**Background**

Our server customers fit 205 W processors in 2U chassis whose own fans cannot be relied on to cool them. They need an active processor cooler, one that brings its own fan, for the narrow LGA3647 socket. Technicians fit it in the rack room, with the processor attached, so that nobody handles the processor over the open contacts.

**Goals**

- Hold the processor's lid below 85 °C at 205 W with 35 °C inlet air.
- Blow along the board, front to rear.
- Make it impossible to fit the processor or the cooler the wrong way round.
- Let a failed fan be changed with hand tools without disturbing the processor, and accept a stock fan as the spare.
- Drop no loose fastener into the server.
- Works cost of US$25 or less at 30,000 a year.

**Constraints**

- Room: 70 mm above the lid, 82 mm between memory modules (fan lead excepted), 120 mm along the airflow.
- Mass: 600 g at most, without the processor.
- Socket, from its centre, x across and y along the air: M4 studs at (34.5, 47.5), (-34.5, -47.5) and (±35, 0); guide posts at (35, -47) and (-35, 47), fitting holes of 4.2 and 3.2 mm.
- Studs are tightened to 1.36 N m from above with a T30 driver of 6 mm diameter.
- Springs under the two middle studs press the cooler down with 800 to 1,330 N in total. A knock may put 165 N on each corner stud.
- Package 76 x 56.5 mm; lid 51 x 69 mm.
- Power and speed control come from the board's four-pin 12 V fan header.
- Plastic mouldings over 2 g: UL 94 V-0.

We have machining, presswork, moulding, die casting, skiving, soldering and brazing in house or nearby, and regular suppliers of extrusions, plating, heat pipes, vapour chambers, fans, motors, fasteners and labels.

# The design

## What 205 W asks for in 70 mm

Three loads shape the cooler: 205 W of heat, 665 N at each middle stud, and a 165 N knock at each corner stud. Air at about 11 l/s warms by 205 / (0.011 x 1.13 x 1,007) = 16 K on its way through; the lid may be 50 K above the inlet air.

## Getting the air in and the heat up

| Choice | Option | Result |
|---|---|---|
| Fan | Lying on top, 25 mm thick | Leaves 38 mm for fins and the intake space above; blows down, not along the board |
| | 70 mm, upright | 0.7 + 6 + 70 = 76.7 mm above the lid: too high |
| | **60 x 25 mm, upright** | 67.1 mm above the lid |
| Heat to the fin tops | Base alone | 0.3 mm fins, 58.5 mm tall, work at only about 35% (80 W/m²K assumed) |
| | Vapour chamber | Spreads heat in the base, but the fin tops stay cool |
| | **Four 6 mm heat pipes** | 51 W each; three would carry 68 W each |
| Base | Solid copper | 80 x 108 x 6 mm blank weighs 464 g, leaving 136 g for everything else |
| | **Aluminium with a copper plate** | The blank weighs 140 g; copper only where the lid touches |
| Fins | Extruded | A 1.3 mm gap 58.5 mm deep is 45:1, beyond an extrusion die |
| | Skived | No collars to solder to the pipes |
| | **Folded strip, zipped together** | Collars and spacers come from the same cheap strip |

The cost aim settles the last two choices: copper is confined to a 50 x 60 x 1.2 mm plate and the pipes, and the fins are aluminium strip off a progressive die.

## Pipes inside the memory modules

The pipes leave the base on one side, turn up and run back through the fins. A catalogue bend radius of 12 mm, starting at the same place, would reach 27.5 + 12 + 3 = 42.5 mm from the centre, against 41 mm of room. I use 9.5 mm, which ends at 40 mm. The lower legs are flattened to 7.4 x 3.5 mm and lie between base and copper plate with 0.05 mm of solder above and below. The upper legs enter the fins at heights of 36.5 to 50 mm, while the base feeds the lower edges.

## Fins around four drivers

The main stack has 35 fins at 1.6 mm pitch, each 0.3 mm thick, so about 80% of the inlet is open. Two stacks of six fins fill the left side. A 10 mm gap between them leaves 2 mm on each side of the driver for the middle nut. The tightest access is at the front corner nut, where the driver passes the fan with 1.5 mm to spare. Total fin surface is about 0.36 m², 0.32 of it in the main stack, which takes nearly all the fan's air. Folded edges close most of the top and bottom, so most of the air runs the full length.

## Clamping by the socket's springs

Four captive nuts pull the base down. The middle studs' springs set the load, not the technician's wrist. Taking the lid's bearing edge at 23.5 mm, the moment there is 665 x (35 - 23.5) = 7.6 N m. If the 14 mm rib between the inner pipe grooves carried it alone, 5.4 mm thick, the stress would be 112 MPa. At the centre, 15.5 N m over 28 mm of solid ribs gives about 114 MPa. Aluminium 6061-T6 yields at about 240 MPa.

Each nut turns on a plastic washer that keeps steel off the plated base. Under the head it carries 665 N / 15.2 mm² = 44 MPa, warm and for years, so it is glass-filled PPS; acetal would creep. A split nylon collar fitted from below holds the loose nut, which can rise 2.8 mm, four turns of thread.

## One way round only

A moulded carrier clips round the processor and then under the base. Two ribs enter the package's notches, both toward the same side. Its two split posts are 6.4 and 5.4 mm across, for base holes of 6.8 and 5.8 mm, and their bores take the large and small guide posts. A reversed part meets a post that is too large. The carrier hangs 0.2 mm below the base, so the clamp load bypasses it.

## A fan that comes off alone

A steel bracket carries the fan. Two screws hold its feet; two tabs drop into a slot across the fins. Wire clips would be cheaper but would leave the 4 mm gap between fan and fins open; the bracket's flanges lap the fins and leave only about 1 mm. Its 5.2 mm holes accept a stock 60 x 25 mm fan with 4.3 mm holes on a 50 mm square; a 38 mm thick one would make the cooler 123 mm long.

The two foot screws stay in the feet, since plain ones would come free at every fan change. The feet are tapped, and each screw has 2.5 mm of M2.5 thread below a 3.5 mm neck. Driven through its foot, the thread hangs below it. The top 2.8 mm of the base's hole is clear, so the screw is out of the base after rising 2.4 mm, with 0.3 mm left before it meets the foot's thread again. It leaves the foot only if it is pulled up and turned further.

We mould the frame and impeller and buy the motor, so the frame can have a channel that takes the wires out below the bracket. Seven blades run with at least 0.7 mm at their tips.

## Materials and processes at 30,000 a year

| Piece | Material | Process and what it asks |
|---|---|---|
| Base | Aluminium 6061-T6, nickel plated | Milled from sawn flat bar in two set-ups; 3.5 mm inside corners |
| Contact plate | Copper | Blanked; skimmed flat after soldering |
| Fin stacks | Aluminium 1050, nickel plated | Progressive die; one outline per stack |
| Bracket | Steel DC01, 0.8 mm, nickel plated | Progressive die; reliefs beside the tabs, M2.5 threads in the feet |
| Frame, impeller | PBT-GF30 V-0 | Moulded; draft, and blades that do not overlap along the axis |
| Carrier | PC-ABS V-0 | Moulded; a window at each barb avoids slides |
| Captive nut | Stainless 316 | Cold headed, groove rolled, tapped |
| Washer, collar | PPS-GF40; nylon | Moulded |
| Labels | Polyester film | Steel-rule die |

Bought: heat pipes, motor with bearings, shaft ring, fan plug, screws and grease.

## Solder first, fan last

1. Stand the three fin stacks on the pasted base, slide the pipes in from the side and lay the copper plate in its pocket.
2. Reflow once at about 150 °C. That keeps the water in the pipes near 5 bar; ordinary lead-free solder would need far more heat. Skim the plate.
3. Fit washers and nuts from above and collars from below. Add the top label.
4. Bond the stator into the frame and the rotor cup into the impeller; balance, join and fit the shaft ring.
5. Screw the fan to the bracket from behind, lower both and drive the foot screws through the feet's threads into the base. Fit the plug.
6. Print the grease. The installer clips in carrier and processor.

## Check against the brief

| Target | Verdict |
|---|---|
| Lid below 85 °C | To be tested; estimate 76 °C: 35 + 19 fins and warming air + 14 pipes + 8 plate and grease; the 11 l/s, and the fins' efficiency that the 19 leaves out, must be worked out first |
| Air front to rear | Met: the fan's outlet faces fins that run front to rear |
| Height 70 mm above lid | Met, 67.1 mm at the fan |
| Width 82 mm | Met, 80 mm without the lead |
| Length 120 mm | Met, 110 mm; the fan overhangs the base by 2 mm |
| Mass 600 g | Met, about 470 g |
| 1,330 N clamp load | Base met by calculation, about 114 MPa against 240; the springs alone put 85 in the nut and 44 in the washer; the washer's creep when hot and flatness under load to be tested |
| 165 N corner knock | Met by calculation; about 103 MPa if one edge of the 2.5 mm corner carried it all |
| 1.36 N m, 6 mm driver from above | Access met, 1.5 mm at the tightest; torque not shown: it adds 84 MPa of shear at the nut's neck and an axial force still to be worked out, then tested |
| One way round | Met by the keys and unequal posts; to be tried on real processors |
| Fitted with processor attached | Hooks reach 0.8 mm under the package; their hold is to be tested |
| Fan changed alone, stock spare | Met: two foot screws, then four fan screws |
| No loose fastener | Met: the four nuts stay in the base and the two foot screws in the bracket's feet; the four fan screws are undone only once the bracket is out of the server |
| 12 V four-pin header | Met: PWM motor, 6 W / 12 V = 0.5 A through a 3 A plug |
| V-0 mouldings | V-0 grades for frame, impeller and carrier; not shown until their listings cover walls of about 1 mm |
| US$25 | Not costed; works times and suppliers' prices must be added up before release. Served by aluminium fins and base, stamped parts and a mould without slides for the carrier |

Weak spots still open:

- The 9.5 mm pipe bends are tighter than catalogue and need the supplier's agreement and a test at 51 W; failing either, the bends must start further in.
- The fan lead is stowed under the base and must be swung out before fitting. Forgotten there, it could be crushed, so it needs a tie that stows it outside. It also crosses above the right foot screw and must be held aside.
- The fan screws' full thread runs 1.7 mm past the 4 mm flange into a thin corner tube, which may split. A 6 mm screw, with full thread to 3.7 mm, should replace it; it isn't in the model yet.
- The twelve side fins stand outside the bracket's flanges, so they get only leaked air and what the chassis moves.
- The carrier's snap forces need trying by hand.

design.py (build123d, millimetres) builds the pieces and their assembly, and ends with product, the parts list, where each made piece names the folder of its shop programs. Its other words: bodies: what moves as one, the first standing still; joins: how the copies of a body hold; joints: a tree, each at 0 in the pose drawn; flexible: thin and springy; stops: copies that meet at the end of a range; cables: drawn only; order: each copy with the way it comes from, and how far; show: about six seconds of the product at work; beside: lies by the product; prop: only held or worked on; part_of: the larger machine; yearly: how many are made in a year; spec: the ratings, loads, sizes and flows of such a product; tools: tool points with their payload. Part 1 of 2:

FILE: design.py
"""2U active cooler for a narrow LGA3647 processor: heat sink, four heat pipes, 60 mm fan, carrier."""
import math

from build123d import *


# Base; its heights count from its underside
BASE_W, BASE_L, BASE_T = 80, 108, 6
DECK = 6.5  # underside above the tips of the carrier's hooks
MILL_R = 3.5
NOTCH_X, NOTCHES = 28, [(-24.7, -6), (6, 26.5)]  # where the pipes leave the base
STEP_X, STEP_Y, STEP_Z = 28, 42.5, 4  # lowered corners under nuts 1 and 2
CUT_X, CUT_Y, CORNER_CHAMFER = 26.5, 52.5, 3  # room for the carrier's latches and fences
CORNER_RECESS_Z, MID_RECESS_Z = 1.5, 2.5  # under the nuts
COLLAR_BORE, LEDGE = 8, 1.3  # the collar rises to a ledge under the washer, in a bore too narrow for it to spread off
CORNER_NUT, MID_NUT_X = (34.5, 47.5), 35  # for the M4 studs of the narrow LGA3647 bolster plate
NUT_HOLE, SEAT_D, SEAT_Z, RECESS_W = 6.4, 9, 5.5, 9.4
POST_AT, POCKET_W = (35, -47), 7.4  # for the socket's guide posts
POST_HOLES, POST_LEAD = (6.8, 5.8), 0.8  # unlike holes key the carrier
GROOVE_W, GROOVE_R, GROOVE_Z = 8, 1.5, 4.2
PLATE_W, PLATE_L, PLATE_T, PLATE_SUNK, PLATE_PLAY = 50, 60, 1.2, 0.6, 0.1
GREASE_W, GREASE_L, GREASE_T = 42, 56, 0.1
TOP = DECK + BASE_T

# Fins; their heights count from the top of the base
FIN_T, FIN_PITCH, FIN_H, FOLD_R = 0.3, 1.6, 58.5, 0.2
MAIN_FINS, SIDE_FINS = 35, 6
FIN_X = MAIN_FINS * FIN_PITCH / 2
FIN_FRONT = -27  # leaves room for the fan screws' heads
FIN_REAR, SIDE_FRONT = BASE_L / 2, -21.2
SLOPE_L, SLOPE_H = 9, 5  # cut upper rear corner
DRIVER_GAP = 10  # between the side stacks, over nut 3
POST_ROOM_Y, POST_ROOM_H = 41, 8  # rear side stack clears the guide post
LOCKS, LOCK_W, LOCK_TAB, LOCK_DROP = (-12.5, 11.5, 35), 4.4, 2.4, 0.6  # rows of zipper locks
LOW_LOCKS = LOCKS[:2]  # those along the bottom
DOVETAIL_NECK, DOVETAIL_W, DOVETAIL_L = 0.8, 1.3, 0.6  # each lock's tongue, and its socket in the next fin
TAB_SLOT, TAB_SLOT_DEPTH = (-24.4, -23.4), 2.5  # across the top, for the bracket's tabs
FIN_HOLE, PASTE_W, PASTE_H = 6.1, 2, 5.8  # collared hole, and the slot over it for solder paste
LABEL_X, LABEL_Y, LABEL_T, LABEL_R = (-28, 21.5), (-23.3, 28), 0.3, 2.5

# Heat pipes: y in the base, y and height in the fins
PIPES = [(-20, -16.5, 50), (-11, -9.8, 37), (11, 16, 36.5), (21.5, 37, 47.5)]
PIPE_D, PIPE_R, PIPE_TIP = 6, 9.5, -BASE_W / 2
PIPE_BEND = BASE_W / 2 - PIPE_D / 2 - PIPE_R  # tight, die-made bends keep the pipes within the base's width
PIPE_FLATS = [(7.4, 3.5), (7.1, 4.1), (6.5, 5.2), (PIPE_D, PIPE_D)]  # the flattened leg rounds out, 15 degrees a section
PIPE_END, PIPE_Z = -24, (PLATE_SUNK + GROOVE_Z) / 2

# Captive nuts: M4, six-lobe T30 drive
HEAD_D, HEAD_H, HEAD_R, SHANK_D, SHANK_L, THREAD, PITCH = 8, 4.2, 0.2, 6, 6.5, 4, 0.7
DISH_D, DISH_DEPTH, SOCKET_DEPTH, TIP_CHAMFER = 6.8, 0.5, 3.2, 0.4
T30_A, T30_B, T30_FLUTE_R = 5.6, 4.05, 1.2
WASHER_D, WASHER_HOLE, WASHER_T = 8.6, 6.2, 1
NECK_D, NECK_W, MOUTH_D = 5.1, 1, 4.6  # groove for the collar, and the countersink that finds the stud
COLLAR_D, COLLAR_HOLE, COLLAR_T, COLLAR_SLIT = 7.4, 5.2, 0.8, 1.2
NUT_LIFT = 4 * PITCH  # a loose nut rides up on its stud by four turns
NECK_Z = -(WASHER_T + LEDGE + NUT_LIFT + COLLAR_T)

# Fan 60: holes 4.3 on a square of 50; z runs from the outlet face to the inlet face
FAN, FAN_T, FAN_R, FAN_PITCH, FAN_HOLE, FLANGE = 60, 25, 4, 50, 4.3, 4
FAN_Y, FAN_UP = -31, FAN / 2 + 0.4  # the frame stays clear of the base, so that the bracket's feet seat
FAN_Z = TOP + FAN_UP
THROAT_R, BELL_R, BELL_L, RING_R, CONE_R = 28.3, 31.5, 7, 30, 32.5  # duct, and the ring round it
FLAT, FLAT_W, TUBE_D = 29.6, 24.5, 7  # flats and corner tubes between the flanges
DIMPLE_AT, DIMPLE_D = (20.3, 27), 3.2  # beside each corner hole
EYE_X, EYE_TOP, EYE_BOSS_R, SLIT_Y, SLIT_W = 29, 22.5, 3.9, 16.5, 1.3  # an eye for the lead in each flange, behind a hook
LEAD_ANGLE, LEAD_W, LEAD_START = 35, 3, 10  # the channel that carries the wires along a strut
SPIDER_T, SPIDER_WALL, STRUT_W, LEAD_STRUT_W, MOTOR_BASE_D = 4, 1.6, 2.6, 5.6, 31
BOSS_D, BOSS_TOP, MOTOR_TUBE_D, CUP_D, CUP_Z = 12, 11.5, 8, 28, 10
BOARD_D, BOARD_Z, COIL_D, COIL_TOP, SHAFT_D = 26, 7, 22, 20, 3
GLUE_PLAY = 0.1  # the motor's tube and cup slip into their seats and are bonded there
TUBE_END, TUBE_TOP = 4.5, 20.5  # outer faces of the two bearings
SHOULDER_D = 4.5  # on the shaft, over the upper bearing
RING_D, RING_HOLE, RING_T = 3.6, 2.8, 0.3  # the narrow ring that keeps the shaft in them, sprung on a groove as deep as DIN 471's
RING_Z = TUBE_END - RING_T - 0.1
PEG_D, PEG_R, CUP_T = 2, 8, 1  # three pegs in the cup's holes drive the impeller
PUTTY_POCKETS, PUTTY_R, PUTTY_D, PUTTY_DEPTH = 12, 10.5, 4, 0.6  # for balancing, under the label
HUB_D, HUB_TOP, HUB_WALL, HUB_R = 32, 24, 1.5, 2
ROOF = HUB_TOP - HUB_WALL
HUB_LABEL_D, HUB_LABEL_T = 27, 0.1
BLADES, TIP_R, BLADE_PHASE = 7, 27.6, 26
BLADE_ROWS = [(21.8, 0, 19, 1.8), (18, -11, 8, 2.2), (11.5, -27, -7, 1.9), (5, -38, -18, 1.3)]  # z, root and tip angle, width
DRAFT = 0.7

# Fan bracket; its heights count from the top of the base
SHEET, BEND_R = 0.8, 0.5
BEND_OUT = SHEET + BEND_R
BRACKET_X, BRACKET_H, SIDE_DEPTH, LID_DEPTH = 29.8, 60.2, 8.4, 7.7
TAB_X, TAB_W, TAB_H, RELIEF_W, RELIEF_DEPTH = 17.8, 5.4, 3.9, 1, 1.9  # two tabs turn down from the top flange into the fins
TAB_Y = sum(TAB_SLOT) / 2 + SHEET / 2 - FAN_Y  # their rear face
OPENING_D, OPENING_W, OPENING_LEAD_Y = 62, 55, 20.5  # open to the blades' tips, and cut back over the lead
FAN_SCREW_D, FAN_SCREW_L, BRACKET_HOLE = 5, 8, 5.2
FOOT_X, FOOT_W = 35.8, 6  # the right foot ends clear of the first heat pipe
FOOT_SCREW, FOOT_THREAD = (33, -27.2), 2.5  # the feet are tapped too, and keep their screws
FOOT_SCREW_L, FOOT_NECK_D, FOOT_NECK_L = 6, 1.7, 3.5
FOOT_BORE, FOOT_BORE_DEPTH = 2.9, 2.8  # clear top of the base's hole, deeper than the screw's thread is long, so that it is never in both threads
FEET = [FOOT_SCREW, (-FOOT_SCREW[0], FOOT_SCREW[1])]

# Carrier; its heights count from its top face
CARRIER_T, CARRIER_X, RAIL_X, PAD_Y = 1.5, 39.5, 31.8, 34
HANG = 0.2  # below the base, so that it takes none of the clamp load
CPU_W, CPU_L, CPU_T, LID_W, LID_L, LID_T = 56.5, 76, 1.9, 51, 69, 2  # LGA3647 package
LID_STEP_W, LID_STEP_H = 2, 1  # ledge along each side of its lid
KEY_AT, KEY_W, KEY_DEPTH = -25, 2, 1.6  # a key at each end enters a notch of the package, both on the side of pin 1
CPU_TOP = PLATE_SUNK - PLATE_T - GREASE_T
PLAY, REST_GAP = 0.2, 0.1  # beside the package and the base, and over the package
LATCH_X, LATCH_W, LATCH_T, LATCH_H = 30.5, 3, 1.3, 7.5  # the front one ends below the fan's corner
LATCH_CATCH, HOOK_CATCH = 0.7, 0.8  # reach of the barbs
LATCH_PLAY, HOOK_PLAY = 0.7, 0.1  # along z; the corners lag when the sink is pressed on, and must still click
PRONG_W, PRONG_H, SHELL_H, SHELL_TIP = 3.8, 7.8, 10, 1  # split posts round the socket's guide posts
HOOK_W, HOOK_T = 4.6, 1.4  # hooks that snap under the package
LATCH_SPAN, HOOK_SPAN, HOOK_BRIDGE, SLOT_W = 4.4, 20, 1.9, 1  # each latch and hook stands on a bridge that twists
PRONG_SPAN, PRONG_BRIDGE, PRONG_WRAP = 7, 1.5, 0.7  # the prong and its bridge reach so far round the bore
PIN_1_CHAMFER, REST_X, REST_W = 4.5, 11.5, 5
SPINE_W, SPINE_Y = 2.2, 52.5  # a rib under each rail lies over the package's rim and runs on to the latches
BRACE = (30, -39), (33, -43.4)  # middle and end of a rib from each spine to a split post
PRY_Y, PRY_W = -14, 6  # slot for a screwdriver that breaks the grease's bond at the lid's ledge
FENCES = [(38.3, 39.5, 51.6, 54, 5), (36.5, 39.5, 52.8, 54, 5), (-35, -33, -54, -52.8, 3)]  # x, x, y, y, height
KEY_WALL_X, SIDE_WALL_Y, RIBS_Y = (-28, -24), (-32, -27), [(-47.5, -44), (35, 38.5)]
GUIDE_DS, STUD_HOLE = (4.2, 3.2), 8.2  # holes for the large and small guide post, and for the corner nuts
CATCH_Z = HANG + STEP_Z + LATCH_PLAY
PACKAGE_Z = HANG + CPU_TOP - LID_T
HOOK_Z = PACKAGE_Z - CPU_T - HOOK_PLAY

PLUG_AT, PLUG, WIRE_D, PIN_PITCH = (-51, -26), (10.7, 13, 4.8), 1.4, 2.54  # four-pin fan plug


def rectangle(x0, x1, y0, y1, radius=0):
    """A rectangle from its limits."""
    with BuildSketch() as shape:
        Rectangle(x1 - x0, y1 - y0)
        if radius:
            fillet(shape.vertices(), radius)
    return Pos((x0 + x1) / 2, (y0 + y1) / 2) * shape.sketch


def both_ends(shape):
    """A feature and its twin, half a turn about z."""
    return [shape, shape.rotate(Axis.Z, 180)]


def turned(*points):
    """The body that an outline of (r, z) sweeps about z."""
    with BuildPart() as body:
        with BuildSketch(Plane.XZ):
            Polygon(*points, align=None)
        revolve(axis=Axis.Z)
    return body.part


def tapered(face, z, height, taper):
    """A post that narrows from its foot at z; a negative height hangs down."""
    with BuildPart() as post:
        extrude(Pos(0, 0, z) * face, amount=abs(height), dir=(0, 0, math.copysign(1, height)), taper=taper)
    return post.part


def slope(length, angle=DRAFT):
    return length * math.tan(math.radians(angle))


# ---------------------------------------------------------------- heat sink
def base_outline():
    with BuildSketch() as outline:
        Rectangle(BASE_W, BASE_L)
        add(both_ends(rectangle(CUT_X, BASE_W, CUT_Y, BASE_L, MILL_R)), mode=Mode.SUBTRACT)
        chamfer(outline.vertices().filter_by(lambda v: abs(abs(v.Y) - CUT_Y) < 0.01 and abs(v.X) > BASE_W / 2 - 0.01), CORNER_CHAMFER)
        add([rectangle(NOTCH_X, BASE_W, y0, y1, MILL_R) for y0, y1 in NOTCHES], mode=Mode.SUBTRACT)
    return outline.sketch


def make_base():
    step = both_ends(rectangle(STEP_X, BASE_W, STEP_Y, BASE_L, MILL_R))
    with BuildPart() as base:
        extrude(base_outline(), amount=BASE_T)
        with BuildSketch(Plane.XY.offset(STEP_Z)):  # corner steps and latch pockets
            add(step)
            add(both_ends(Pos(POST_AT[0], POST_AT[1] - 5) * SlotCenterToCenter(10, POCKET_W, rotation=90, mode=Mode.PRIVATE)))
        extrude(amount=BASE_T, mode=Mode.SUBTRACT)
        with BuildSketch():  # recesses under the nuts
            add(step)
        extrude(amount=CORNER_RECESS_Z, mode=Mode.SUBTRACT)
        with BuildSketch():
            with GridLocations(2 * MID_NUT_X + 10, 0, 2, 1):
                SlotCenterToCenter(10, RECESS_W)
        extrude(amount=MID_RECESS_Z, mode=Mode.SUBTRACT)
        with BuildSketch():  # pocket for the contact plate
            RectangleRounded(PLATE_W + 2 * PLATE_PLAY, PLATE_L + 2 * PLATE_PLAY, MILL_R)
        extrude(amount=PLATE_SUNK, mode=Mode.SUBTRACT)
        with BuildPart(mode=Mode.SUBTRACT) as grooves:
            with BuildSketch():
                with Locations([(PIPE_END + BASE_W / 2 - GROOVE_W / 2, y) for y, _, _ in PIPES]):
                    SlotOverall(BASE_W, GROOVE_W)
            extrude(amount=GROOVE_Z)
            fillet(grooves.edges().group_by(Axis.Z)[-1], GROOVE_R)
        for at, seat in ((CORNER_NUT, STEP_Z), ((MID_NUT_X, 0), SEAT_Z)):
            with BuildSketch():
                with Locations(at, -Vector(at)):
                    Circle(COLLAR_BORE / 2)
            extrude(amount=seat - LEDGE, mode=Mode.SUBTRACT)
        with Locations(Plane.XY.offset(BASE_T)):
            with GridLocations(2 * MID_NUT_X, 0, 2, 1):
                CounterBoreHole(NUT_HOLE / 2, SEAT_D / 2, BASE_T - SEAT_Z)
            with Locations(CORNER_NUT, -Vector(CORNER_NUT)):
                Hole(NUT_HOLE / 2)
            with Locations(FEET):
                CounterBoreHole(FOOT_THREAD / 2, FOOT_BORE / 2, FOOT_BORE_DEPTH)
        for side, d in zip((1, -1), POST_HOLES):
            with Locations(Location(Vector(POST_AT) * side, (180, 0, 0))):
                CounterSinkHole(d / 2, d / 2 + POST_LEAD, counter_sink_angle=90)
    return base.part


def make_contact_plate():
    with BuildPart() as plate:
        with BuildSketch():
            RectangleRounded(PLATE_W, PLATE_L, MILL_R)
        extrude(amount=PLATE_T)
    return plate.part


def make_grease():
    with BuildPart() as grease:
        with BuildSketch():
            Rectangle(GREASE_W, GREASE_L)
        extrude(amount=GREASE_T)
    return grease.part


def make_heat_pipe(low_y, high_y, height):  # wall, wick and water are drawn as one solid
    """A C with a flattened lower leg; the origin lies on that leg's axis."""
    rise = Vector(0, high_y - low_y, BASE_T + height - PIPE_Z)
    span, along = rise.length, Vector(1, 0, 0)
    plane = Plane(origin=(0, 0, 0), x_dir=along, z_dir=along.cross(rise))
    with BuildPart() as pipe:
        with BuildLine(plane) as path:
            CenterArc((PIPE_BEND, PIPE_R), PIPE_R, -45, 45)
            Line((PIPE_BEND + PIPE_R, PIPE_R), (PIPE_BEND + PIPE_R, span - PIPE_R))
            CenterArc((PIPE_BEND, span - PIPE_R), PIPE_R, 0, 90)
            Line((PIPE_BEND, span), (PIPE_TIP, span))
        for k, (wide, thick) in enumerate(PIPE_FLATS):
            at = plane.from_local_coords(Vector(PIPE_BEND, PIPE_R) + Vector(0, -PIPE_R).rotate(Axis.Z, 15 * k))
            heading = along.rotate(Axis((0, 0, 0), plane.z_dir), 15 * k)
            across = Vector(0, 1, 0) - heading * heading.Y
            with BuildSketch(Plane(at, across, heading)):
                SlotOverall(wide, thick) if wide > thick else Circle(wide / 2)
        loft()
        with BuildSketch(Plane.YZ.offset(PIPE_BEND)):
            SlotOverall(*PIPE_FLATS[0])
        extrude(amount=PIPE_END - PIPE_BEND)
        with BuildSketch(Plane(at, across, heading)):
            Circle(PIPE_D / 2)
        sweep(path=path.line)
        fillet(pipe.edges().group_by(Axis.X)[0], PIPE_D / 2 - 0.8)  # sealed tip
    return pipe.part


def fin_edge(start, end, z, drop, locks):
    """Corners (y, z) of a fin's top or bottom edge, sunk at each lock, and the stretches of it that are folded over."""
    corners, folds = [(start, z)], []
    for y in [y for y in locks if start < y < end]:
        a, b = y - LOCK_W / 2, y + LOCK_W / 2
        corners += [(a, z), (a + LOCK_DROP, z + drop), (b - LOCK_DROP, z + drop), (b, z)]
        folds += [(start, a, z), (y - LOCK_TAB / 2, y + LOCK_TAB / 2, z + drop)]
        start = b
    return corners + [(end, z)], folds + [(start, end, z)]


def fin_outline(front, rear, post_room=False):
    """Corners of one fin, its bottom folds and its top folds."""
    bottom, low_folds = fin_edge(front, POST_ROOM_Y if post_room else rear, 0, LOCK_DROP, LOW_LOCKS)
    top, top_folds = fin_edge(max(front, TAB_SLOT[1]), min(rear, FIN_REAR - SLOPE_L), FIN_H, -LOCK_DROP, LOCKS)
    if front < TAB_SLOT[0]:
        top = [(front, FIN_H), (TAB_SLOT[0], FIN_H), *[(y, FIN_H - TAB_SLOT_DEPTH) for y in TAB_SLOT], *top]
    if post_room:
        bottom += [(POST_ROOM_Y, POST_ROOM_H), (rear, POST_ROOM_H)]
    if rear == FIN_REAR:
        top += [(rear, FIN_H - SLOPE_H)]
    return bottom + top[::-1], low_folds, top_folds


def fin_holes(front, rear):
    return [(y, z) for _, y, z in PIPES if front < y < rear]


def dovetails(front, rear):
    """The sockets in a fin's locks; one pitch further on, the same shapes are its tongues."""
    with BuildPart() as tails:
        for locks, z in ((LOW_LOCKS, LOCK_DROP), (LOCKS, FIN_H - LOCK_DROP - FIN_T)):
            with BuildSketch(Plane.XY.offset(z)):
                with Locations([(0, y) for y in locks if front < y < rear]):
                    Polygon((0, DOVETAIL_NECK / 2), (-DOVETAIL_L, DOVETAIL_W / 2), (-DOVETAIL_L, -DOVETAIL_W / 2), (0, -DOVETAIL_NECK / 2), align=None)
            extrude(amount=FIN_T)
    return tails.part


def fin_stack(count, front, rear, post_room=False):  # the hooked fins are drawn as one solid
    """Zipper fins from x = 0 toward -x; each one's folds and collars reach the next, and its tongues lock in that one's sockets."""
    corners, low_folds, top_folds = fin_outline(front, rear, post_room)
    with BuildPart() as fin:
        with BuildSketch(Plane.YZ):
            Polygon(*corners, align=None)
        extrude(amount=-FIN_T)
        with BuildSketch(Plane.YZ):
            add([rectangle(a, b, z, z + FIN_T) for a, b, z in low_folds])
            add([rectangle(a, b, z - FIN_T, z) for a, b, z in top_folds])
            with Locations(fin_holes(front, rear)):
                Circle(FIN_HOLE / 2 + FIN_T)
        extrude(amount=-FIN_PITCH)
        top_edges = fin.edges().filter_by(Axis.Y).group_by(Axis.X)[-1].group_by(Axis.Z)[-1]
        fillet(top_edges.filter_by_position(Axis.Y, TAB_SLOT[1], rear), FOLD_R)
        with BuildSketch(Plane.YZ):  # the paste slot is plainly pierced, and parts the collar
            with Locations(fin_holes(front, rear)):
                Circle(FIN_HOLE / 2)
                with Locations((0, PASTE_H / 2)):
                    SlotOverall(PASTE_H, PASTE_W, rotation=90)
        extrude(amount=-FIN_PITCH, mode=Mode.SUBTRACT)
        add(dovetails(front, rear), mode=Mode.SUBTRACT)
    with BuildPart() as stack:
        with Locations([(-k * FIN_PITCH, 0, 0) for k in range(count)]):
            add(fin.part)
        with Locations([(-k * FIN_PITCH, 0, 0) for k in range(1, count)]):  # the last fin's tongues are cut off
            add(dovetails(front, rear))
    return stack.part


MAIN_STACK = (MAIN_FINS, FIN_FRONT, FIN_REAR)
FRONT_STACK = (SIDE_FINS, SIDE_FRONT, -DRIVER_GAP / 2)
REAR_STACK = (SIDE_FINS, DRIVER_GAP / 2, FIN_REAR, True)


def make_main_fin_stack():
    return fin_stack(*MAIN_STACK)


def make_front_fin_stack():
    return fin_stack(*FRONT_STACK)


def make_rear_fin_stack():
    return fin_stack(*REAR_STACK)


def make_top_label():
    with BuildPart() as label:
        with BuildSketch():
            add(rectangle(*LABEL_X, *LABEL_Y, LABEL_R))
        extrude(amount=LABEL_T)
    return label.part


# ---------------------------------------------------------------- captive nuts
def six_lobe():
    with BuildSketch() as drive:
        Circle(T30_A / 2)
        with PolarLocations(T30_B / 2 + T30_FLUTE_R, 6):
            Circle(T30_FLUTE_R, mode=Mode.SUBTRACT)
        fillet(drive.vertices().filter_by(lambda v: math.hypot(v.X, v.Y) > T30_A / 2 - 0.01), 0.3)
    return drive.sketch

def make_captive_nut():
    """The origin lies under the head."""
    with BuildPart() as nut:
        Cylinder(HEAD_D / 2, HEAD_H, align=(Align.CENTER, Align.CENTER, Align.MIN))
        fillet(nut.edges().filter_by(GeomType.CIRCLE), HEAD_R)
        Cylinder(SHANK_D / 2, SHANK_L, align=(Align.CENTER, Align.CENTER, Align.MAX))
        chamfer(nut.edges().group_by(Axis.Z)[0], TIP_CHAMFER)  # leads the collar on
        with BuildSketch(Plane.XY.offset(NECK_Z)):
            Circle(SHANK_D / 2)
            Circle(NECK_D / 2, mode=Mode.SUBTRACT)
        extrude(amount=NECK_W, mode=Mode.SUBTRACT)
        with Locations((0, 0, HEAD_H - DISH_DEPTH / 2)):
            Cone(DISH_D / 2 - DISH_DEPTH, DISH_D / 2, DISH_DEPTH, mode=Mode.SUBTRACT)
        extrude(Pos(0, 0, HEAD_H - SOCKET_DEPTH) * six_lobe(), amount=SOCKET_DEPTH, mode=Mode.SUBTRACT)
        with Locations(Location((0, 0, -SHANK_L), (180, 0, 0))):
            CounterSinkHole(THREAD / 2, MOUTH_D / 2, counter_sink_angle=90)
    return nut.part


def make_washer():
    with BuildPart() as washer:
        with BuildSketch():
            Circle(WASHER_D / 2)
            Circle(WASHER_HOLE / 2, mode=Mode.SUBTRACT)
        extrude(amount=WASHER_T)
    return washer.part

def slit_ring(d, hole, thickness, slit):
    with BuildPart() as ring:
        with BuildSketch():
            Circle(d / 2)
            Circle(hole / 2, mode=Mode.SUBTRACT)
            add(rectangle(0, d, -slit / 2, slit / 2), mode=Mode.SUBTRACT)
        extrude(amount=thickness)
    return ring.part


def make_collar():
    return slit_ring(COLLAR_D, COLLAR_HOLE, COLLAR_T, COLLAR_SLIT)


# ---------------------------------------------------------------- fan
def fan_duct():
    """The air's way through the frame: a throat, and two bell mouths that the sides cut flat."""
    throat_top = THROAT_R + slope(FAN_T - BELL_L - SPIDER_T)
    side = THROAT_R + 0.1
    with BuildPart() as duct:
        add(turned((0, 0), (BELL_R, 0), (THROAT_R, SPIDER_T), (throat_top, FAN_T - BELL_L), (BELL_R, FAN_T), (0, FAN_T)))
        with BuildPart(mode=Mode.INTERSECT):
            for height in (FAN_T, -FAN_T):
                add(tapered(rectangle(-side, side, -side, side), SPIDER_T, height, -DRAFT))
    return duct.part


def waist():
    """The room between the two flanges, which are drafted toward their rims."""
    inner, reach = FAN_PITCH / 2, 20
    lean = slope(reach, 1)
    return turned((inner, FLANGE), (inner + reach, FLANGE - lean), (inner + reach, FAN_T - FLANGE + lean), (inner, FAN_T - FLANGE))


def lead_eyes():
    """An eye through each flange, with a slit by which the wires go in one at a time; the lead takes the rear one."""
    with BuildPart() as eyes:
        with BuildSketch():
            add(rectangle(FAN_PITCH / 2, EYE_X, SLIT_Y - SLIT_W / 2, EYE_TOP, 0.6))
            add(rectangle(FAN_PITCH / 2, FAN / 2, SLIT_Y - SLIT_W / 2, SLIT_Y + SLIT_W / 2))
            Circle(CONE_R, mode=Mode.SUBTRACT)
            with Locations((FAN_PITCH / 2, FAN_PITCH / 2)):
                Circle(EYE_BOSS_R, mode=Mode.SUBTRACT)
        extrude(amount=FAN_T)
        add(waist(), mode=Mode.SUBTRACT)
    return eyes.part


def lead_channel():  # along the strut, and deeper through the wall, so that the wires lie well below the bracket
    with BuildPart() as channel:
        with BuildSketch(Plane.XZ):
            Polygon((LEAD_START, 0), (CONE_R + 0.5, 0), (CONE_R + 0.5, FLANGE - 0.2), (RING_R, FLANGE - 0.2), (THROAT_R, LEAD_W), (LEAD_START, LEAD_W), align=None)
        extrude(amount=LEAD_W / 2, both=True)
    return channel.part.rotate(Axis.Z, LEAD_ANGLE)


def motor_well():  # hollows the motor's base round its boss
    rim, floor = MOTOR_BASE_D / 2 - SPIDER_WALL, SPIDER_WALL
    return turned((BOSS_D / 2 + 0.1, floor), (rim - 0.1, floor), (rim, SPIDER_T), (BOSS_D / 2, SPIDER_T))


def corner_hole():
    """Right through the frame, drafted toward both faces and countersunk there."""
    waist_r, mouth = FAN_HOLE / 2, FAN_HOLE / 2 + slope(FAN_T / 2, 0.5)
    return turned((0, 0), (mouth + 0.4, 0), (mouth, 0.4), (waist_r, FAN_T / 2), (mouth, FAN_T - 0.5), (mouth + 0.5, FAN_T), (0, FAN_T))


def make_fan_frame():
    bore = (MOTOR_TUBE_D + GLUE_PLAY) / 2
    with BuildPart() as tube:  # corner tube, with the web that ties it to the ring
        with BuildSketch(Plane.XY.offset(1)):
            with BuildLine():
                arc = CenterArc((0, 0), TUBE_D / 2, -120, 240)
                Polyline(arc @ 1, (-6.6, 0), arc @ 0)
            make_face()
        extrude(amount=FAN_T - 2)
    with BuildPart() as frame:
        with BuildSketch():  # two flanges
            RectangleRounded(FAN, FAN, FAN_R)
        extrude(amount=FAN_T)
        add(waist(), mode=Mode.SUBTRACT)
        with BuildPart():  # the ring between them, with a flat on each side
            add(turned((0, 3), (CONE_R, 3), (CONE_R, FLANGE), (RING_R, 2 * FLANGE), (RING_R, FAN_T - BELL_L - 2), (CONE_R, FAN_T - FLANGE), (CONE_R, FAN_T - 3), (0, FAN_T - 3)))
            with Locations((0, 0, FAN_T / 2)):
                Box(2 * FLAT, 2 * FLAT, FAN_T, mode=Mode.INTERSECT)
                Box(2 * FLAT, FLAT_W, FAN_T)
                Box(FLAT_W, 2 * FLAT, FAN_T)
        with PolarLocations(FAN_PITCH / math.sqrt(2), 4, start_angle=45):
            add(tube.part)
        add(fan_duct(), mode=Mode.SUBTRACT)
        with BuildSketch(Plane.XY.offset(SPIDER_T)):  # motor base and struts
            Circle(MOTOR_BASE_D / 2)
        extrude(amount=-SPIDER_T, taper=1)
        for k, width in enumerate((LEAD_STRUT_W, STRUT_W, STRUT_W, STRUT_W)):
            add(tapered(rectangle(BOSS_D, BELL_R + 0.5, -width / 2, width / 2), SPIDER_T, -SPIDER_T, 1).rotate(Axis.Z, LEAD_ANGLE + 90 * k))
        add(motor_well(), mode=Mode.SUBTRACT)
        add(turned((0, SPIDER_T), (BOSS_D / 2, SPIDER_T), (BOSS_D / 2 - 0.1, BOSS_TOP), (0, BOSS_TOP)))
        add(turned((0, 0), (bore, 0), (bore, BOSS_TOP - 0.4), (bore + 0.4, BOSS_TOP), (0, BOSS_TOP)), mode=Mode.SUBTRACT)  # open for the shaft's ring
        add(lead_eyes(), mode=Mode.SUBTRACT)
        add(lead_channel(), mode=Mode.SUBTRACT)
        with BuildSketch(Plane.XY.offset(FAN_T)):
            with GridLocations(2 * DIMPLE_AT[0], 2 * DIMPLE_AT[1], 2, 2):
                Circle(DIMPLE_D / 2)
            with Locations([(sx * DIMPLE_AT[1], sy * DIMPLE_AT[0]) for sx, sy in ((-1, 1), (-1, -1), (1, -1))]):
                Circle(DIMPLE_D / 2)
        extrude(amount=-0.3, mode=Mode.SUBTRACT)
        with GridLocations(FAN_PITCH, FAN_PITCH, 2, 2):
            add(corner_hole(), mode=Mode.SUBTRACT)
    return frame.part


def blade_line(root, tip, reach=1.0):
    """Inner and outer end of a blade's middle line at one height."""
    inner = Vector(HUB_D / 2 - 1, 0).rotate(Axis.Z, root)
    outer = Vector(TIP_R + 1.4, 0).rotate(Axis.Z, tip)
    return inner, inner + (outer - inner) * reach


def under_blades():
    """The room below each blade, open toward the outlet."""
    with BuildPart() as room:
        top, root_0, tip_0, _ = BLADE_ROWS[0]
        for z, root, tip, _ in BLADE_ROWS:
            ahead = 5.5 + (top - z) / 7  # degrees from the leading edge to the shut-off
            with BuildSketch(Plane.XY.offset(z)):
                Polygon(*blade_line(root, tip, 1.6), *blade_line(root_0 + ahead, tip_0 + ahead, 1.6)[::-1], align=None)
        loft()
    return [room.part.rotate(Axis.Z, 360 / BLADES * k) for k in range(BLADES)]


def cup_shape(d, rim_z, radius):
    with BuildPart() as cup:
        add(turned((0, rim_z), (d / 2 + slope(ROOF - rim_z), rim_z), (d / 2, ROOF), (0, ROOF)))
        fillet(cup.edges().group_by(Axis.Z)[-1], radius)
    return cup.part


def make_impeller():
    top, low, hub = BLADE_ROWS[0][0], BLADE_ROWS[-1][0], HUB_D / 2
    with BuildPart() as blade:
        for z, root, tip, width in BLADE_ROWS:
            inner, outer = blade_line(root, tip)
            half = (outer - inner).normalized().rotate(Axis.Z, 90) * width / 2
            with BuildSketch(Plane.XY.offset(z)):
                Polygon(inner - half, outer - half, outer + half, inner + half, align=None)
        loft()
        Cylinder(TIP_R, 2 * FAN_T, mode=Mode.INTERSECT)
    with BuildPart() as impeller:
        add(turned((0, low), (hub + slope(HUB_TOP - low, 1), low), (hub, HUB_TOP), (0, HUB_TOP)))
        fillet(impeller.edges().group_by(Axis.Z)[-1], HUB_R)
        with BuildPart(mode=Mode.SUBTRACT):  # below the blades the hub is drafted the other way
            add(under_blades())
            add(turned((0, low), (hub - 0.05 - slope(top - low, 1), low), (hub - 0.05, top), (0, top)), mode=Mode.SUBTRACT)
        with PolarLocations(0, BLADES):
            add(blade.part)
        add(cup_shape(CUP_D + GLUE_PLAY, low, 0.5), mode=Mode.SUBTRACT)  # seat for the motor's cup, with its pegs
        with BuildSketch(Plane.XY.offset(ROOF)):
            with PolarLocations(PEG_R, 3):
                Circle(PEG_D / 2)
        extrude(amount=-CUP_T)
        with BuildSketch(Plane.XY.offset(HUB_TOP)):
            with PolarLocations(PUTTY_R, PUTTY_POCKETS):
                Circle(PUTTY_D / 2)
        extrude(amount=-PUTTY_DEPTH, mode=Mode.SUBTRACT)
    return impeller.part


def make_hub_label():
    with BuildPart() as label:
        with BuildSketch():
            Circle(HUB_LABEL_D / 2)
        extrude(amount=HUB_LABEL_T)
    return label.part


def make_motor_stator():
    tube, skirt, coil = MOTOR_TUBE_D / 2, BOSS_D / 2 + 0.3, COIL_D / 2
    with BuildPart() as stator:
        add(turned((0, TUBE_END), (tube, TUBE_END), (tube, TUBE_TOP), (0, TUBE_TOP)))  # tube; its two ball bearings and their spring are drawn solid
        add(turned((0, BOSS_TOP), (skirt, BOSS_TOP), (skirt, BOARD_Z), (BOARD_D / 2, BOARD_Z), (BOARD_D / 2, BOARD_Z + 1),
                   (skirt + 1, BOARD_Z + 1), (skirt + 1, BOSS_TOP), (coil, BOSS_TOP), (coil, COIL_TOP), (0, COIL_TOP)))  # driver board and coils
        Hole(SHAFT_D / 2 + 0.02)
    return stator.part


def make_motor_rotor():  # drawn steel cup with its ring magnet and grooved shaft
    magnet, shaft, neck, tip = COIL_D / 2 + 0.5, SHAFT_D / 2, RING_HOLE / 2, RING_Z - 1.5
    with BuildPart() as rotor:
        add(cup_shape(CUP_D, CUP_Z, 0.8))
        add(turned((0, 0), (magnet, 0), (magnet, ROOF - CUP_T), (0, ROOF - CUP_T)), mode=Mode.SUBTRACT)
        with PolarLocations(PEG_R, 3):
            Hole(PEG_D / 2 + 0.1)
        add(turned((0, tip), (neck - 0.1, tip), (shaft, tip + 1), (shaft, RING_Z), (neck, RING_Z), (neck, TUBE_END), (shaft, TUBE_END),
                   (shaft, TUBE_TOP), (SHOULDER_D / 2, TUBE_TOP), (SHOULDER_D / 2, ROOF), (0, ROOF)))  # its shoulder and ring bear on the inner races
    return rotor.part


def make_shaft_ring():
    return slit_ring(RING_D, RING_HOLE, RING_T, 0.8)


def make_fan_plug():  # for the four-pin fan header (Molex 47053), pin 1 at +x; the header's tab, from pin 1 to pin 3, runs between two ribs and over a ramp
    wide, long, high = PLUG
    with BuildPart() as plug:
        Box(wide, long, high, align=(Align.CENTER, Align.MIN, Align.MIN))
        with Locations((PIN_PITCH / 2, long, high)), GridLocations(2 * PIN_PITCH + 1.2, 0, 2, 1):
            Box(0.8, 8, 0.9, align=(Align.CENTER, Align.MAX, Align.MIN))
        with BuildSketch(Plane.YZ.offset(PIN_PITCH / 2)):
            Polygon((long - 3, high), (long, high), (long - 2, high + 0.6), align=None)
        extrude(amount=PIN_PITCH + 0.2, both=True)
        with Locations((0, long, high / 2)), GridLocations(PIN_PITCH, 0, 4, 1):
            Box(1, 14, 1, mode=Mode.SUBTRACT)
    return plug.part


# ---------------------------------------------------------------- bracket and screws
def bracket_opening():
    with BuildSketch() as opening:
        Circle(OPENING_D / 2)
        add(rectangle(0, OPENING_W / 2, 0, OPENING_LEAD_Y, 1.5))
        Rectangle(OPENING_W, OPENING_W, mode=Mode.INTERSECT)
    return opening.sketch


def elbow(a, b):
    """A bend's section: its outer corner at the origin, legs a along +x and b along +y."""
    with BuildSketch() as section:
        Polygon((0, 0), (a, 0), (a, SHEET), (SHEET, SHEET), (SHEET, b), (0, b), align=None)
        fillet(section.vertices().sort_by_distance((SHEET, SHEET))[0], BEND_R)
        fillet(section.vertices().sort_by_distance((0, 0))[0], BEND_OUT)
    return section.sketch


def make_fan_bracket():
    """The origin lies on the top of the base, under the middle of the face that carries the fan."""
    flat_x, side_top = BRACKET_X - BEND_OUT, BRACKET_H - BEND_OUT
    with BuildPart() as bracket:
        with BuildSketch(Plane.XY.offset(BEND_OUT)):  # half the plate, with its side flange
            add(Pos(-BRACKET_X, 0) * elbow(BRACKET_X, SIDE_DEPTH))
        extrude(amount=side_top - BEND_OUT)
        with BuildSketch(Plane((SHEET - BRACKET_X, BEND_OUT, 0), (-1, 0, 0), (0, 1, 0))):  # foot
            add(elbow(FOOT_X - BRACKET_X + SHEET, 2 * BEND_OUT))
        extrude(amount=FOOT_W)
        with BuildSketch(Plane((0, 0, BRACKET_H), (0, 1, 0), (-1, 0, 0))):  # top flange
            add(elbow(LID_DEPTH, 2 * BEND_OUT))
        extrude(amount=flat_x)
        with BuildSketch(Plane.XY.offset(BRACKET_H)):  # tab, between two reliefs
            with Locations((-TAB_X, LID_DEPTH)):
                Rectangle(TAB_W + 2 * RELIEF_W, 2 * RELIEF_DEPTH)
        extrude(amount=-SHEET, mode=Mode.SUBTRACT)
        with BuildSketch(Plane((-TAB_X, TAB_Y, BRACKET_H), (0, -1, 0), (1, 0, 0))):
            add(elbow(2 * BEND_OUT, TAB_H))
        extrude(amount=TAB_W / 2, both=True)
        with Locations((-FOOT_SCREW[0], FOOT_SCREW[1] - FAN_Y, SHEET)):
            Hole(FOOT_THREAD / 2, SHEET)
        mirror(about=Plane.YZ)
        with BuildSketch(Plane.XZ):
            with Locations((0, FAN_UP)):
                add(bracket_opening())
                with GridLocations(FAN_PITCH, FAN_PITCH, 2, 2):
                    Circle(BRACKET_HOLE / 2)
        extrude(amount=-SHEET, mode=Mode.SUBTRACT)
    return bracket.part


def screw(d, length, head_d, head_h, tip_d, tip_l):
    with BuildPart() as part:
        Cylinder(head_d / 2, head_h, align=(Align.CENTER, Align.CENTER, Align.MIN))
        fillet(part.edges().group_by(Axis.Z)[-1], head_h / 2)
        add(turned((0, 0), (0, -length), (tip_d / 2, -length), (d / 2, tip_l - length), (d / 2, 0)))
        with BuildSketch(Plane.XY.offset(head_h)):  # cross recess
            Rectangle(head_d / 2, d / 4)
            Rectangle(d / 4, head_d / 2)
        extrude(amount=-0.6 * head_h, mode=Mode.SUBTRACT)
    return part.part


def make_bracket_screw():  # captive in the foot by its thin neck; set with thread-locking adhesive
    with BuildPart() as part:
        add(screw(FOOT_THREAD, FOOT_SCREW_L, 5, 2.1, 1.9, 0.3))
        with BuildSketch(Plane.XY.offset(-FOOT_NECK_L)):
            Circle(FOOT_THREAD / 2)
            Circle(FOOT_NECK_D / 2, mode=Mode.SUBTRACT)
        extrude(amount=FOOT_NECK_L, mode=Mode.SUBTRACT)
    return part.part


def make_fan_screw():  # it forms its thread in the 4.3 hole of any 60 fan
    return screw(FAN_SCREW_D, FAN_SCREW_L, 6.6, 1.6, 3.8, 1.5)


# ---------------------------------------------------------------- processor carrier
def barbed_arm(face, thickness, catch_at, catch, height, out=1):
    """Section (across, along) of an arm that stands on 0, with a barb that reaches past its face."""
    nose, back = face + out * (catch + PLAY), face - out * thickness
    return [(back, 0), (face - out * 0.05, 0), (face, catch_at), (nose, catch_at), (nose, catch_at + 0.3),
            (face - out * 0.05, height), (back + out * 0.15, height)]


def at_posts(feature):
    """A feature of the large post and its like at the small one; feature(radius of the post, radius of its bore)."""
    return [Rot(Z=turn) * Pos(POST_AT) * feature(hole / 2 - PLAY, guide / 2) for turn, hole, guide in zip((0, 180), POST_HOLES, GUIDE_DS)]


def prong_window(post, bore):
    with BuildSketch() as window:
        add(rectangle(0.25 - PRONG_W / 2, PRONG_W / 2 - 0.25, -10, 0))
        Circle(post - 0.05, mode=Mode.SUBTRACT)
    return window.sketch


def prong_slots(post, bore):
    """The guide post's hole, and a slot each side of the bridge that carries the prong."""
    with BuildSketch() as slots:
        with Locations((0, PRONG_WRAP - bore - PRONG_BRIDGE - SLOT_W / 2)):
            SlotOverall(PRONG_SPAN, SLOT_W)
        Circle(post - 0.05, mode=Mode.SUBTRACT)
        with Locations((0, PRONG_WRAP - bore + SLOT_W / 2)):
            SlotOverall(PRONG_SPAN, SLOT_W)
        Circle(bore)
    return slots.sketch


def split_post(post, bore):
    """A barbed prong in front, and behind it a guide shell with a chamfered tip."""
    draft = slope(SHELL_H, 0.5)
    with BuildPart() as part:
        add(turned(*barbed_arm(post, post - bore, CATCH_Z, LATCH_CATCH, PRONG_H)))
        add(tapered(rectangle(-PRONG_W / 2, PRONG_W / 2, -6, PRONG_WRAP - bore), 0, PRONG_H, 4), mode=Mode.INTERSECT)
        with BuildPart():
            add(turned((bore, 0), (post, 0), (post - draft, SHELL_H - SHELL_TIP), (post - 0.5, SHELL_H), (bore + draft, SHELL_H)))
            add(tapered(rectangle(-4, 4, 0.3, 8), 0, SHELL_H, 6), mode=Mode.INTERSECT)
    return part.part


def carrier_windows():
    """Openings in the frame at the barbs: (outline, height of the barb's catching face)."""
    at_latch = rectangle(LATCH_X - LATCH_SPAN / 2, LATCH_X + LATCH_SPAN / 2, CUT_Y - 1, CUT_Y + PLAY + 0.05)
    at_hook = rectangle(-HOOK_SPAN / 2, HOOK_SPAN / 2, CPU_L / 2 - 1.2, CPU_L / 2 + PLAY + 0.05)
    return [(face, CATCH_Z) for face in at_posts(prong_window) + both_ends(at_latch)] + [(face, HOOK_Z) for face in both_ends(at_hook)]


def pry_slot(lap=0):
    return rectangle(-RAIL_X, -LID_W / 2 - PLAY, PRY_Y - PRY_W / 2 - lap, PRY_Y + PRY_W / 2 + lap)

def make_carrier():
    end, edge_x, edge_y = BASE_L / 2, CPU_W / 2 + PLAY, CPU_L / 2 + PLAY
    window_x, drop, rest = LID_W / 2 + PLAY, DECK - HANG - CARRIER_T, PACKAGE_Z + REST_GAP + CARRIER_T
    with BuildPart() as latch:
        with BuildSketch(Plane.YZ):
            Polygon(*barbed_arm(CUT_Y + PLAY, LATCH_T, CATCH_Z, LATCH_CATCH, LATCH_H, -1)[::-1], align=None)
        extrude(amount=LATCH_W, both=True)
        add(tapered(rectangle(-LATCH_W / 2, LATCH_W / 2, end - 5, end + 5), 0, LATCH_H, 2), mode=Mode.INTERSECT)
    with BuildPart() as hook:
        with BuildSketch(Plane.YZ):
            Polygon(*[(y, -CARRIER_T - z) for y, z in barbed_arm(edge_y, HOOK_T, -HOOK_Z - CARRIER_T, HOOK_CATCH, drop, -1)], align=None)
        extrude(amount=HOOK_W, both=True)
        add(tapered(rectangle(-HOOK_W / 2, HOOK_W / 2, edge_y - 5, edge_y + 5), -CARRIER_T, -drop, 2), mode=Mode.INTERSECT)
    with BuildSketch() as key:  # a wall along the package's end, with a rib that enters its notch
        add(rectangle(*KEY_WALL_X, edge_y, edge_y + 1.4))
        add(rectangle(KEY_AT - KEY_W / 2, KEY_AT + KEY_W / 2, edge_y - KEY_DEPTH, edge_y))
    with BuildPart() as carrier:
        with BuildSketch() as frame:
            Rectangle(2 * CARRIER_X, 2 * end)
            chamfer(frame.vertices().sort_by_distance((-end, -end))[0], PIN_1_CHAMFER)
            fillet(frame.vertices().filter_by(lambda v: v.X * v.Y < 0), 1)
            add(both_ends(rectangle(RAIL_X, BASE_W, -PAD_Y, PAD_Y, 1)), mode=Mode.SUBTRACT)
            RectangleRounded(2 * window_x, LID_L + 2 * PLAY, 1, mode=Mode.SUBTRACT)
            add([shape for shape, _ in carrier_windows()] + at_posts(prong_slots), mode=Mode.SUBTRACT)
            with GridLocations(0, 2 * (edge_y + HOOK_BRIDGE) + SLOT_W, 1, 2):  # behind the hooks' bridges
                SlotOverall(HOOK_SPAN, SLOT_W, mode=Mode.SUBTRACT)
            with Locations(CORNER_NUT, -Vector(CORNER_NUT)):
                Circle(STUD_HOLE / 2, mode=Mode.SUBTRACT)
            add(pry_slot(), mode=Mode.SUBTRACT)
        extrude(amount=-CARRIER_T)
        add(at_posts(split_post) + both_ends(Pos(LATCH_X, 0) * latch.part) + both_ends(hook.part))
        for *limits, height in FENCES:  # at the stepped corners
            add(tapered(rectangle(*limits), 0, height, 1))
        for wall in (key.sketch, key.sketch.mirror(Plane.XZ), rectangle(-edge_x - 1.8, -edge_x, *SIDE_WALL_Y)):
            add(tapered(wall, -CARRIER_T, -drop, 2))
        with BuildSketch(Plane.XY.offset(-CARRIER_T)):  # pads and spines over the package's rim, the floor of the pry slot, and ribs under the corners
            with GridLocations(2 * REST_X, CPU_L - 4.5, 2, 2):
                Rectangle(REST_W, 2)
            add(both_ends(rectangle(window_x, window_x + SPINE_W, -SPINE_Y, SPINE_Y)))
            add(pry_slot(2))
            add(both_ends(SlotCenterPoint(*BRACE, SPINE_W, mode=Mode.PRIVATE)))
            for y0, y1 in RIBS_Y:
                add(both_ends(rectangle(CARRIER_X - 1, CARRIER_X, y0, y1)))
        extrude(amount=rest)
    return carrier.part


def make_processor():  # LGA3647 package; the origin lies on its lid
    with BuildPart() as cpu:
        with BuildSketch():
            RectangleRounded(LID_W - 2 * LID_STEP_W, LID_L, 2)
        extrude(amount=-LID_STEP_H)
        with BuildSketch(Plane.XY.offset(-LID_STEP_H)):
            RectangleRounded(LID_W, LID_L, 2)
        extrude(amount=LID_STEP_H - LID_T)
        with BuildSketch(Plane.XY.offset(-LID_T)):
            Rectangle(CPU_W, CPU_L)
            with Locations((KEY_AT, 0)), GridLocations(0, CPU_L, 1, 2):
                Rectangle(KEY_W + 2 * PLAY, 2 * KEY_DEPTH, mode=Mode.SUBTRACT)
        extrude(amount=-CPU_T)
    return cpu.part


# ---------------------------------------------------------------- assembly
FAN_PLACE = Location((0, FAN_Y, FAN_Z), (90, 0, 0))

NUTS = [(*CORNER_NUT, DECK + STEP_Z), (-CORNER_NUT[0], -CORNER_NUT[1], DECK + STEP_Z),
        (-MID_NUT_X, 0, DECK + SEAT_Z), (MID_NUT_X, 0, DECK + SEAT_Z)]  # seats of nuts 1 to 4

if __name__ == "__main__":
    pipes = [Location((0, pipe[0], DECK + PIPE_Z)) * make_heat_pipe(*pipe) for pipe in PIPES]
    nut, washer, collar = make_captive_nut(), make_washer(), make_collar()
    bracket_screw, fan_screw, hub_label = make_bracket_screw(), make_fan_screw(), make_hub_label()
    assembly = Compound(children=[
        Location((0, 0, DECK)) * make_base(),  # Base-1
        Location((0, 0, DECK + PLATE_SUNK - PLATE_T)) * make_contact_plate(),  # Contact plate-1
        Location((0, 0, DECK + CPU_TOP)) * make_grease(),  # Thermal grease-1
        pipes[0],  # Heat pipe A-1
        pipes[1],  # Heat pipe B-1
        pipes[2],  # Heat pipe C-1
        pipes[3],  # Heat pipe D-1
        Location((FIN_X, 0, TOP)) * make_main_fin_stack(),  # Main fin stack-1
        Location((-FIN_X, 0, TOP)) * make_front_fin_stack(),  # Front fin stack-1
        Location((-FIN_X, 0, TOP)) * make_rear_fin_stack(),  # Rear fin stack-1
        Location((0, 0, TOP + FIN_H)) * make_top_label(),  # Top label-1
        *[Location(at) * washer for at in NUTS],  # Washer
        *[Location(at) * Pos(Z=WASHER_T) * nut for at in NUTS],  # Captive nut
        *[Location(at) * Pos(Z=WASHER_T + NECK_Z) * collar for at in NUTS],  # Collar
        Location((0, FAN_Y, TOP)) * make_fan_bracket(),  # Fan bracket-1
        *[Location((*at, TOP + SHEET)) * bracket_screw for at in FEET],  # Bracket screw
        *[FAN_PLACE * at * Location((0, 0, -SHEET), (180, 0, 0)) * fan_screw for at in GridLocations(FAN_PITCH, FAN_PITCH, 2, 2)],  # Fan screw
        FAN_PLACE * make_fan_frame(),  # Fan frame-1
        FAN_PLACE * make_motor_stator(),  # Fan motor stator-1
        FAN_PLACE * Rot(Z=BLADE_PHASE) * make_motor_rotor(),  # Fan motor rotor-1
        FAN_PLACE * Pos(Z=RING_Z) * make_shaft_ring(),  # Shaft ring-1
        FAN_PLACE * Rot(Z=BLADE_PHASE) * make_impeller(),  # Impeller-1
        *[FAN_PLACE * Pos(Z=z) * hub_label for z in (HUB_TOP, -HUB_LABEL_T)],  # Hub label
        Location(PLUG_AT) * make_fan_plug(),  # Fan plug-1
        Location((0, 0, DECK - HANG)) * make_carrier(),  # Carrier-1
        Location((0, 0, DECK + CPU_TOP)) * make_processor(),  # Processor-1
    ])


def wire(k, colour, x, y):
    """One of the fan's wires: along a strut, through the eye behind its hook, and down past the base at x, y.
    From there the lead is loose: it is stowed under the cooler, and swung out to the board's header before fitting."""
    row, layer, lane = (k % 2 - 0.5) * WIRE_D, k // 2 * WIRE_D, k * WIRE_D
    out, ahead = Vector(1, 0, 0).rotate(Axis.Y, -LEAD_ANGLE), Vector(FRONT)
    side = ahead.cross(out)
    hub = Vector(0, FAN_Y, FAN_Z) - side * row
    through = [(hub + ahead * BOARD_Z + out * (LEAD_START + 0.8 + layer), -ahead),
               (hub + ahead * (0.9 + layer) + out * MOTOR_BASE_D / 2, out),
               (hub + ahead * (0.9 + layer) + out * (THROAT_R - 1), out),
               (hub + ahead * (1.7 + layer) + out * (RING_R + 1), out),
               (hub + ahead * FLANGE + out * (CONE_R + 2 - 0.9 * layer) + side * (WIRE_D - layer) / 2, ahead),
               ((31.2, FAN_Y - 4.6 - layer, FAN_Z + 15.5 - 1.5 * row), (0.3, 0.3, -1)),
               ((33 - layer, -30.5 - lane, 47), (0.1, 0.3, -1)),
               ((x - 3, -26 - lane / 3, 28), (0.3, 0.3, -1)),
               ((x, y, TOP), (0, 0, -1)),
               ((35, y - 0.5, 5.5 - layer / 2), (-1, -0.3, -0.4)),
               ((31 + row, -35, 2.5 - layer), (0, -1, 0)),
               ((22, -42 - lane, WIRE_D), (-1, 0, 0)),
               ((-28, -42 - lane, WIRE_D), (-1, 0, 0)),
               ((PLUG_AT[0] + (1.5 - k) * PIN_PITCH, PLUG_AT[1], PLUG[2] / 2), (0, 1, 0))]
    return {"d": WIRE_D, "finish": colour + " plastic", "through": [["frame", list(at), list(way)] for at, way in through]}


def unscrewed(nuts, lift):
    return {f"nut {n}.{way}": value for n in nuts for way, value in (("slide", lift), ("turn", 360 * lift / PITCH))}


MOTOR = "brushless fan motor 12 V 6 W 8000 rpm, two ball bearings, PWM, for fan 60 x 25, 46 CFM 187 Pa"
STACKS = ["Main fin stack-1", "Front fin stack-1", "Rear fin stack-1"]
PIPE_COPIES = [f"Heat pipe {letter}-1" for letter in "ABCD"]
FOUR = range(1, 5)
UP, DOWN, FRONT, REAR = [0, 0, 1], [0, 0, -1], [0, -1, 0], [0, 1, 0]

product = {
    "name": "2U active CPU cooler",
    "yearly": 30000,
    "part_of": "2U server with a narrow LGA3647 socket",
    "pieces": {
        "Base": {"folder": "base", "material": "aluminium 6061-T6", "finish": "nickel"},
        "Contact plate": {"folder": "contact_plate", "material": "copper", "finish": "copper"},
        "Thermal grease": {"bought": "thermal grease, printed pad 42 x 56 x 0.1, 6 W/mK",
                           "material": "silicone", "finish": "grey plastic", "grams": 0.6},  # a filled paste, drawn as a pad
        **{f"Heat pipe {letter}": {"bought": f"heat pipe 6 x {length}, sintered wick", "material": "copper", "finish": "copper", "grams": grams}
           for letter, length, grams in zip("ABCD", (185, 170, 170, 185), (20, 18, 18, 20))},
        "Main fin stack": {"folder": "main_fin_stack", "material": "aluminium 1050-H14", "finish": "nickel"},
        "Front fin stack": {"folder": "front_fin_stack", "material": "aluminium 1050-H14", "finish": "nickel"},
        "Rear fin stack": {"folder": "rear_fin_stack", "material": "aluminium 1050-H14", "finish": "nickel"},
        "Top label": {"folder": "top_label", "material": "PET", "finish": "#55585c plastic"},
        "Washer": {"folder": "washer", "material": "PPS-GF40", "finish": "black plastic"},  # glass filled, since it carries the clamp load hot
        "Captive nut": {"folder": "captive_nut", "material": "stainless steel 316", "finish": "stainless steel"},
        "Collar": {"folder": "collar", "material": "PA6", "finish": "white plastic", "flexible": True},
        "Fan bracket": {"folder": "fan_bracket", "material": "steel DC01", "finish": "nickel"},
        "Bracket screw": {"bought": "captive pan-head screw M2.5 x 6, neck 1.7 x 3.5", "material": "steel", "finish": "zinc steel", "grams": 0.4},
        "Fan screw": {"bought": "thread-forming fan screw 5 x 8", "material": "steel", "finish": "nickel", "grams": 1.2,
                      "threads": [{"male": True, "d": FAN_SCREW_D, "pitch": -1.6, "from": [0, 0, 0], "to": [0, 0, -FAN_SCREW_L]}]},
        "Fan frame": {"folder": "fan_frame", "material": "PBT-GF30 V0", "finish": "#303235 plastic"},
        "Fan motor stator": {"bought": MOTOR, "material": "steel, copper and FR4", "finish": "copper", "grams": 20},
        "Fan motor rotor": {"bought": MOTOR, "material": "steel and ferrite", "finish": "zinc steel", "grams": 16},
        "Shaft ring": {"bought": "retaining ring for a shaft of 3, 3.6 x 0.3, free bore 2.7", "material": "spring steel", "finish": "blackened steel", "grams": 0.01, "flexible": True},
        "Impeller": {"folder": "impeller", "material": "PBT-GF30 V0", "finish": "#303235 plastic"},
        "Hub label": {"folder": "hub_label", "material": "PET", "finish": "#b9bcc0 plastic"},
        "Fan plug": {"bought": "fan plug, 4 pins at 2.54, 12 V 3 A", "material": "PA6", "finish": "white plastic", "grams": 1},
        "Carrier": {"folder": "carrier", "material": "PC-ABS V0", "finish": "black plastic"},
        "Processor": {"bought": "processor LGA3647 76 x 56.5, 205 W", "material": "copper and FR4", "finish": "nickel", "grams": 112, "prop": True},
    },
    "bodies": {"frame": ["Base-1"], "rotor": ["Fan motor rotor-1", "Shaft ring-1", "Impeller-1", "Hub label-1"],
               **{f"nut {n}": [f"Captive nut-{n}", f"Collar-{n}"] for n in FOUR}},
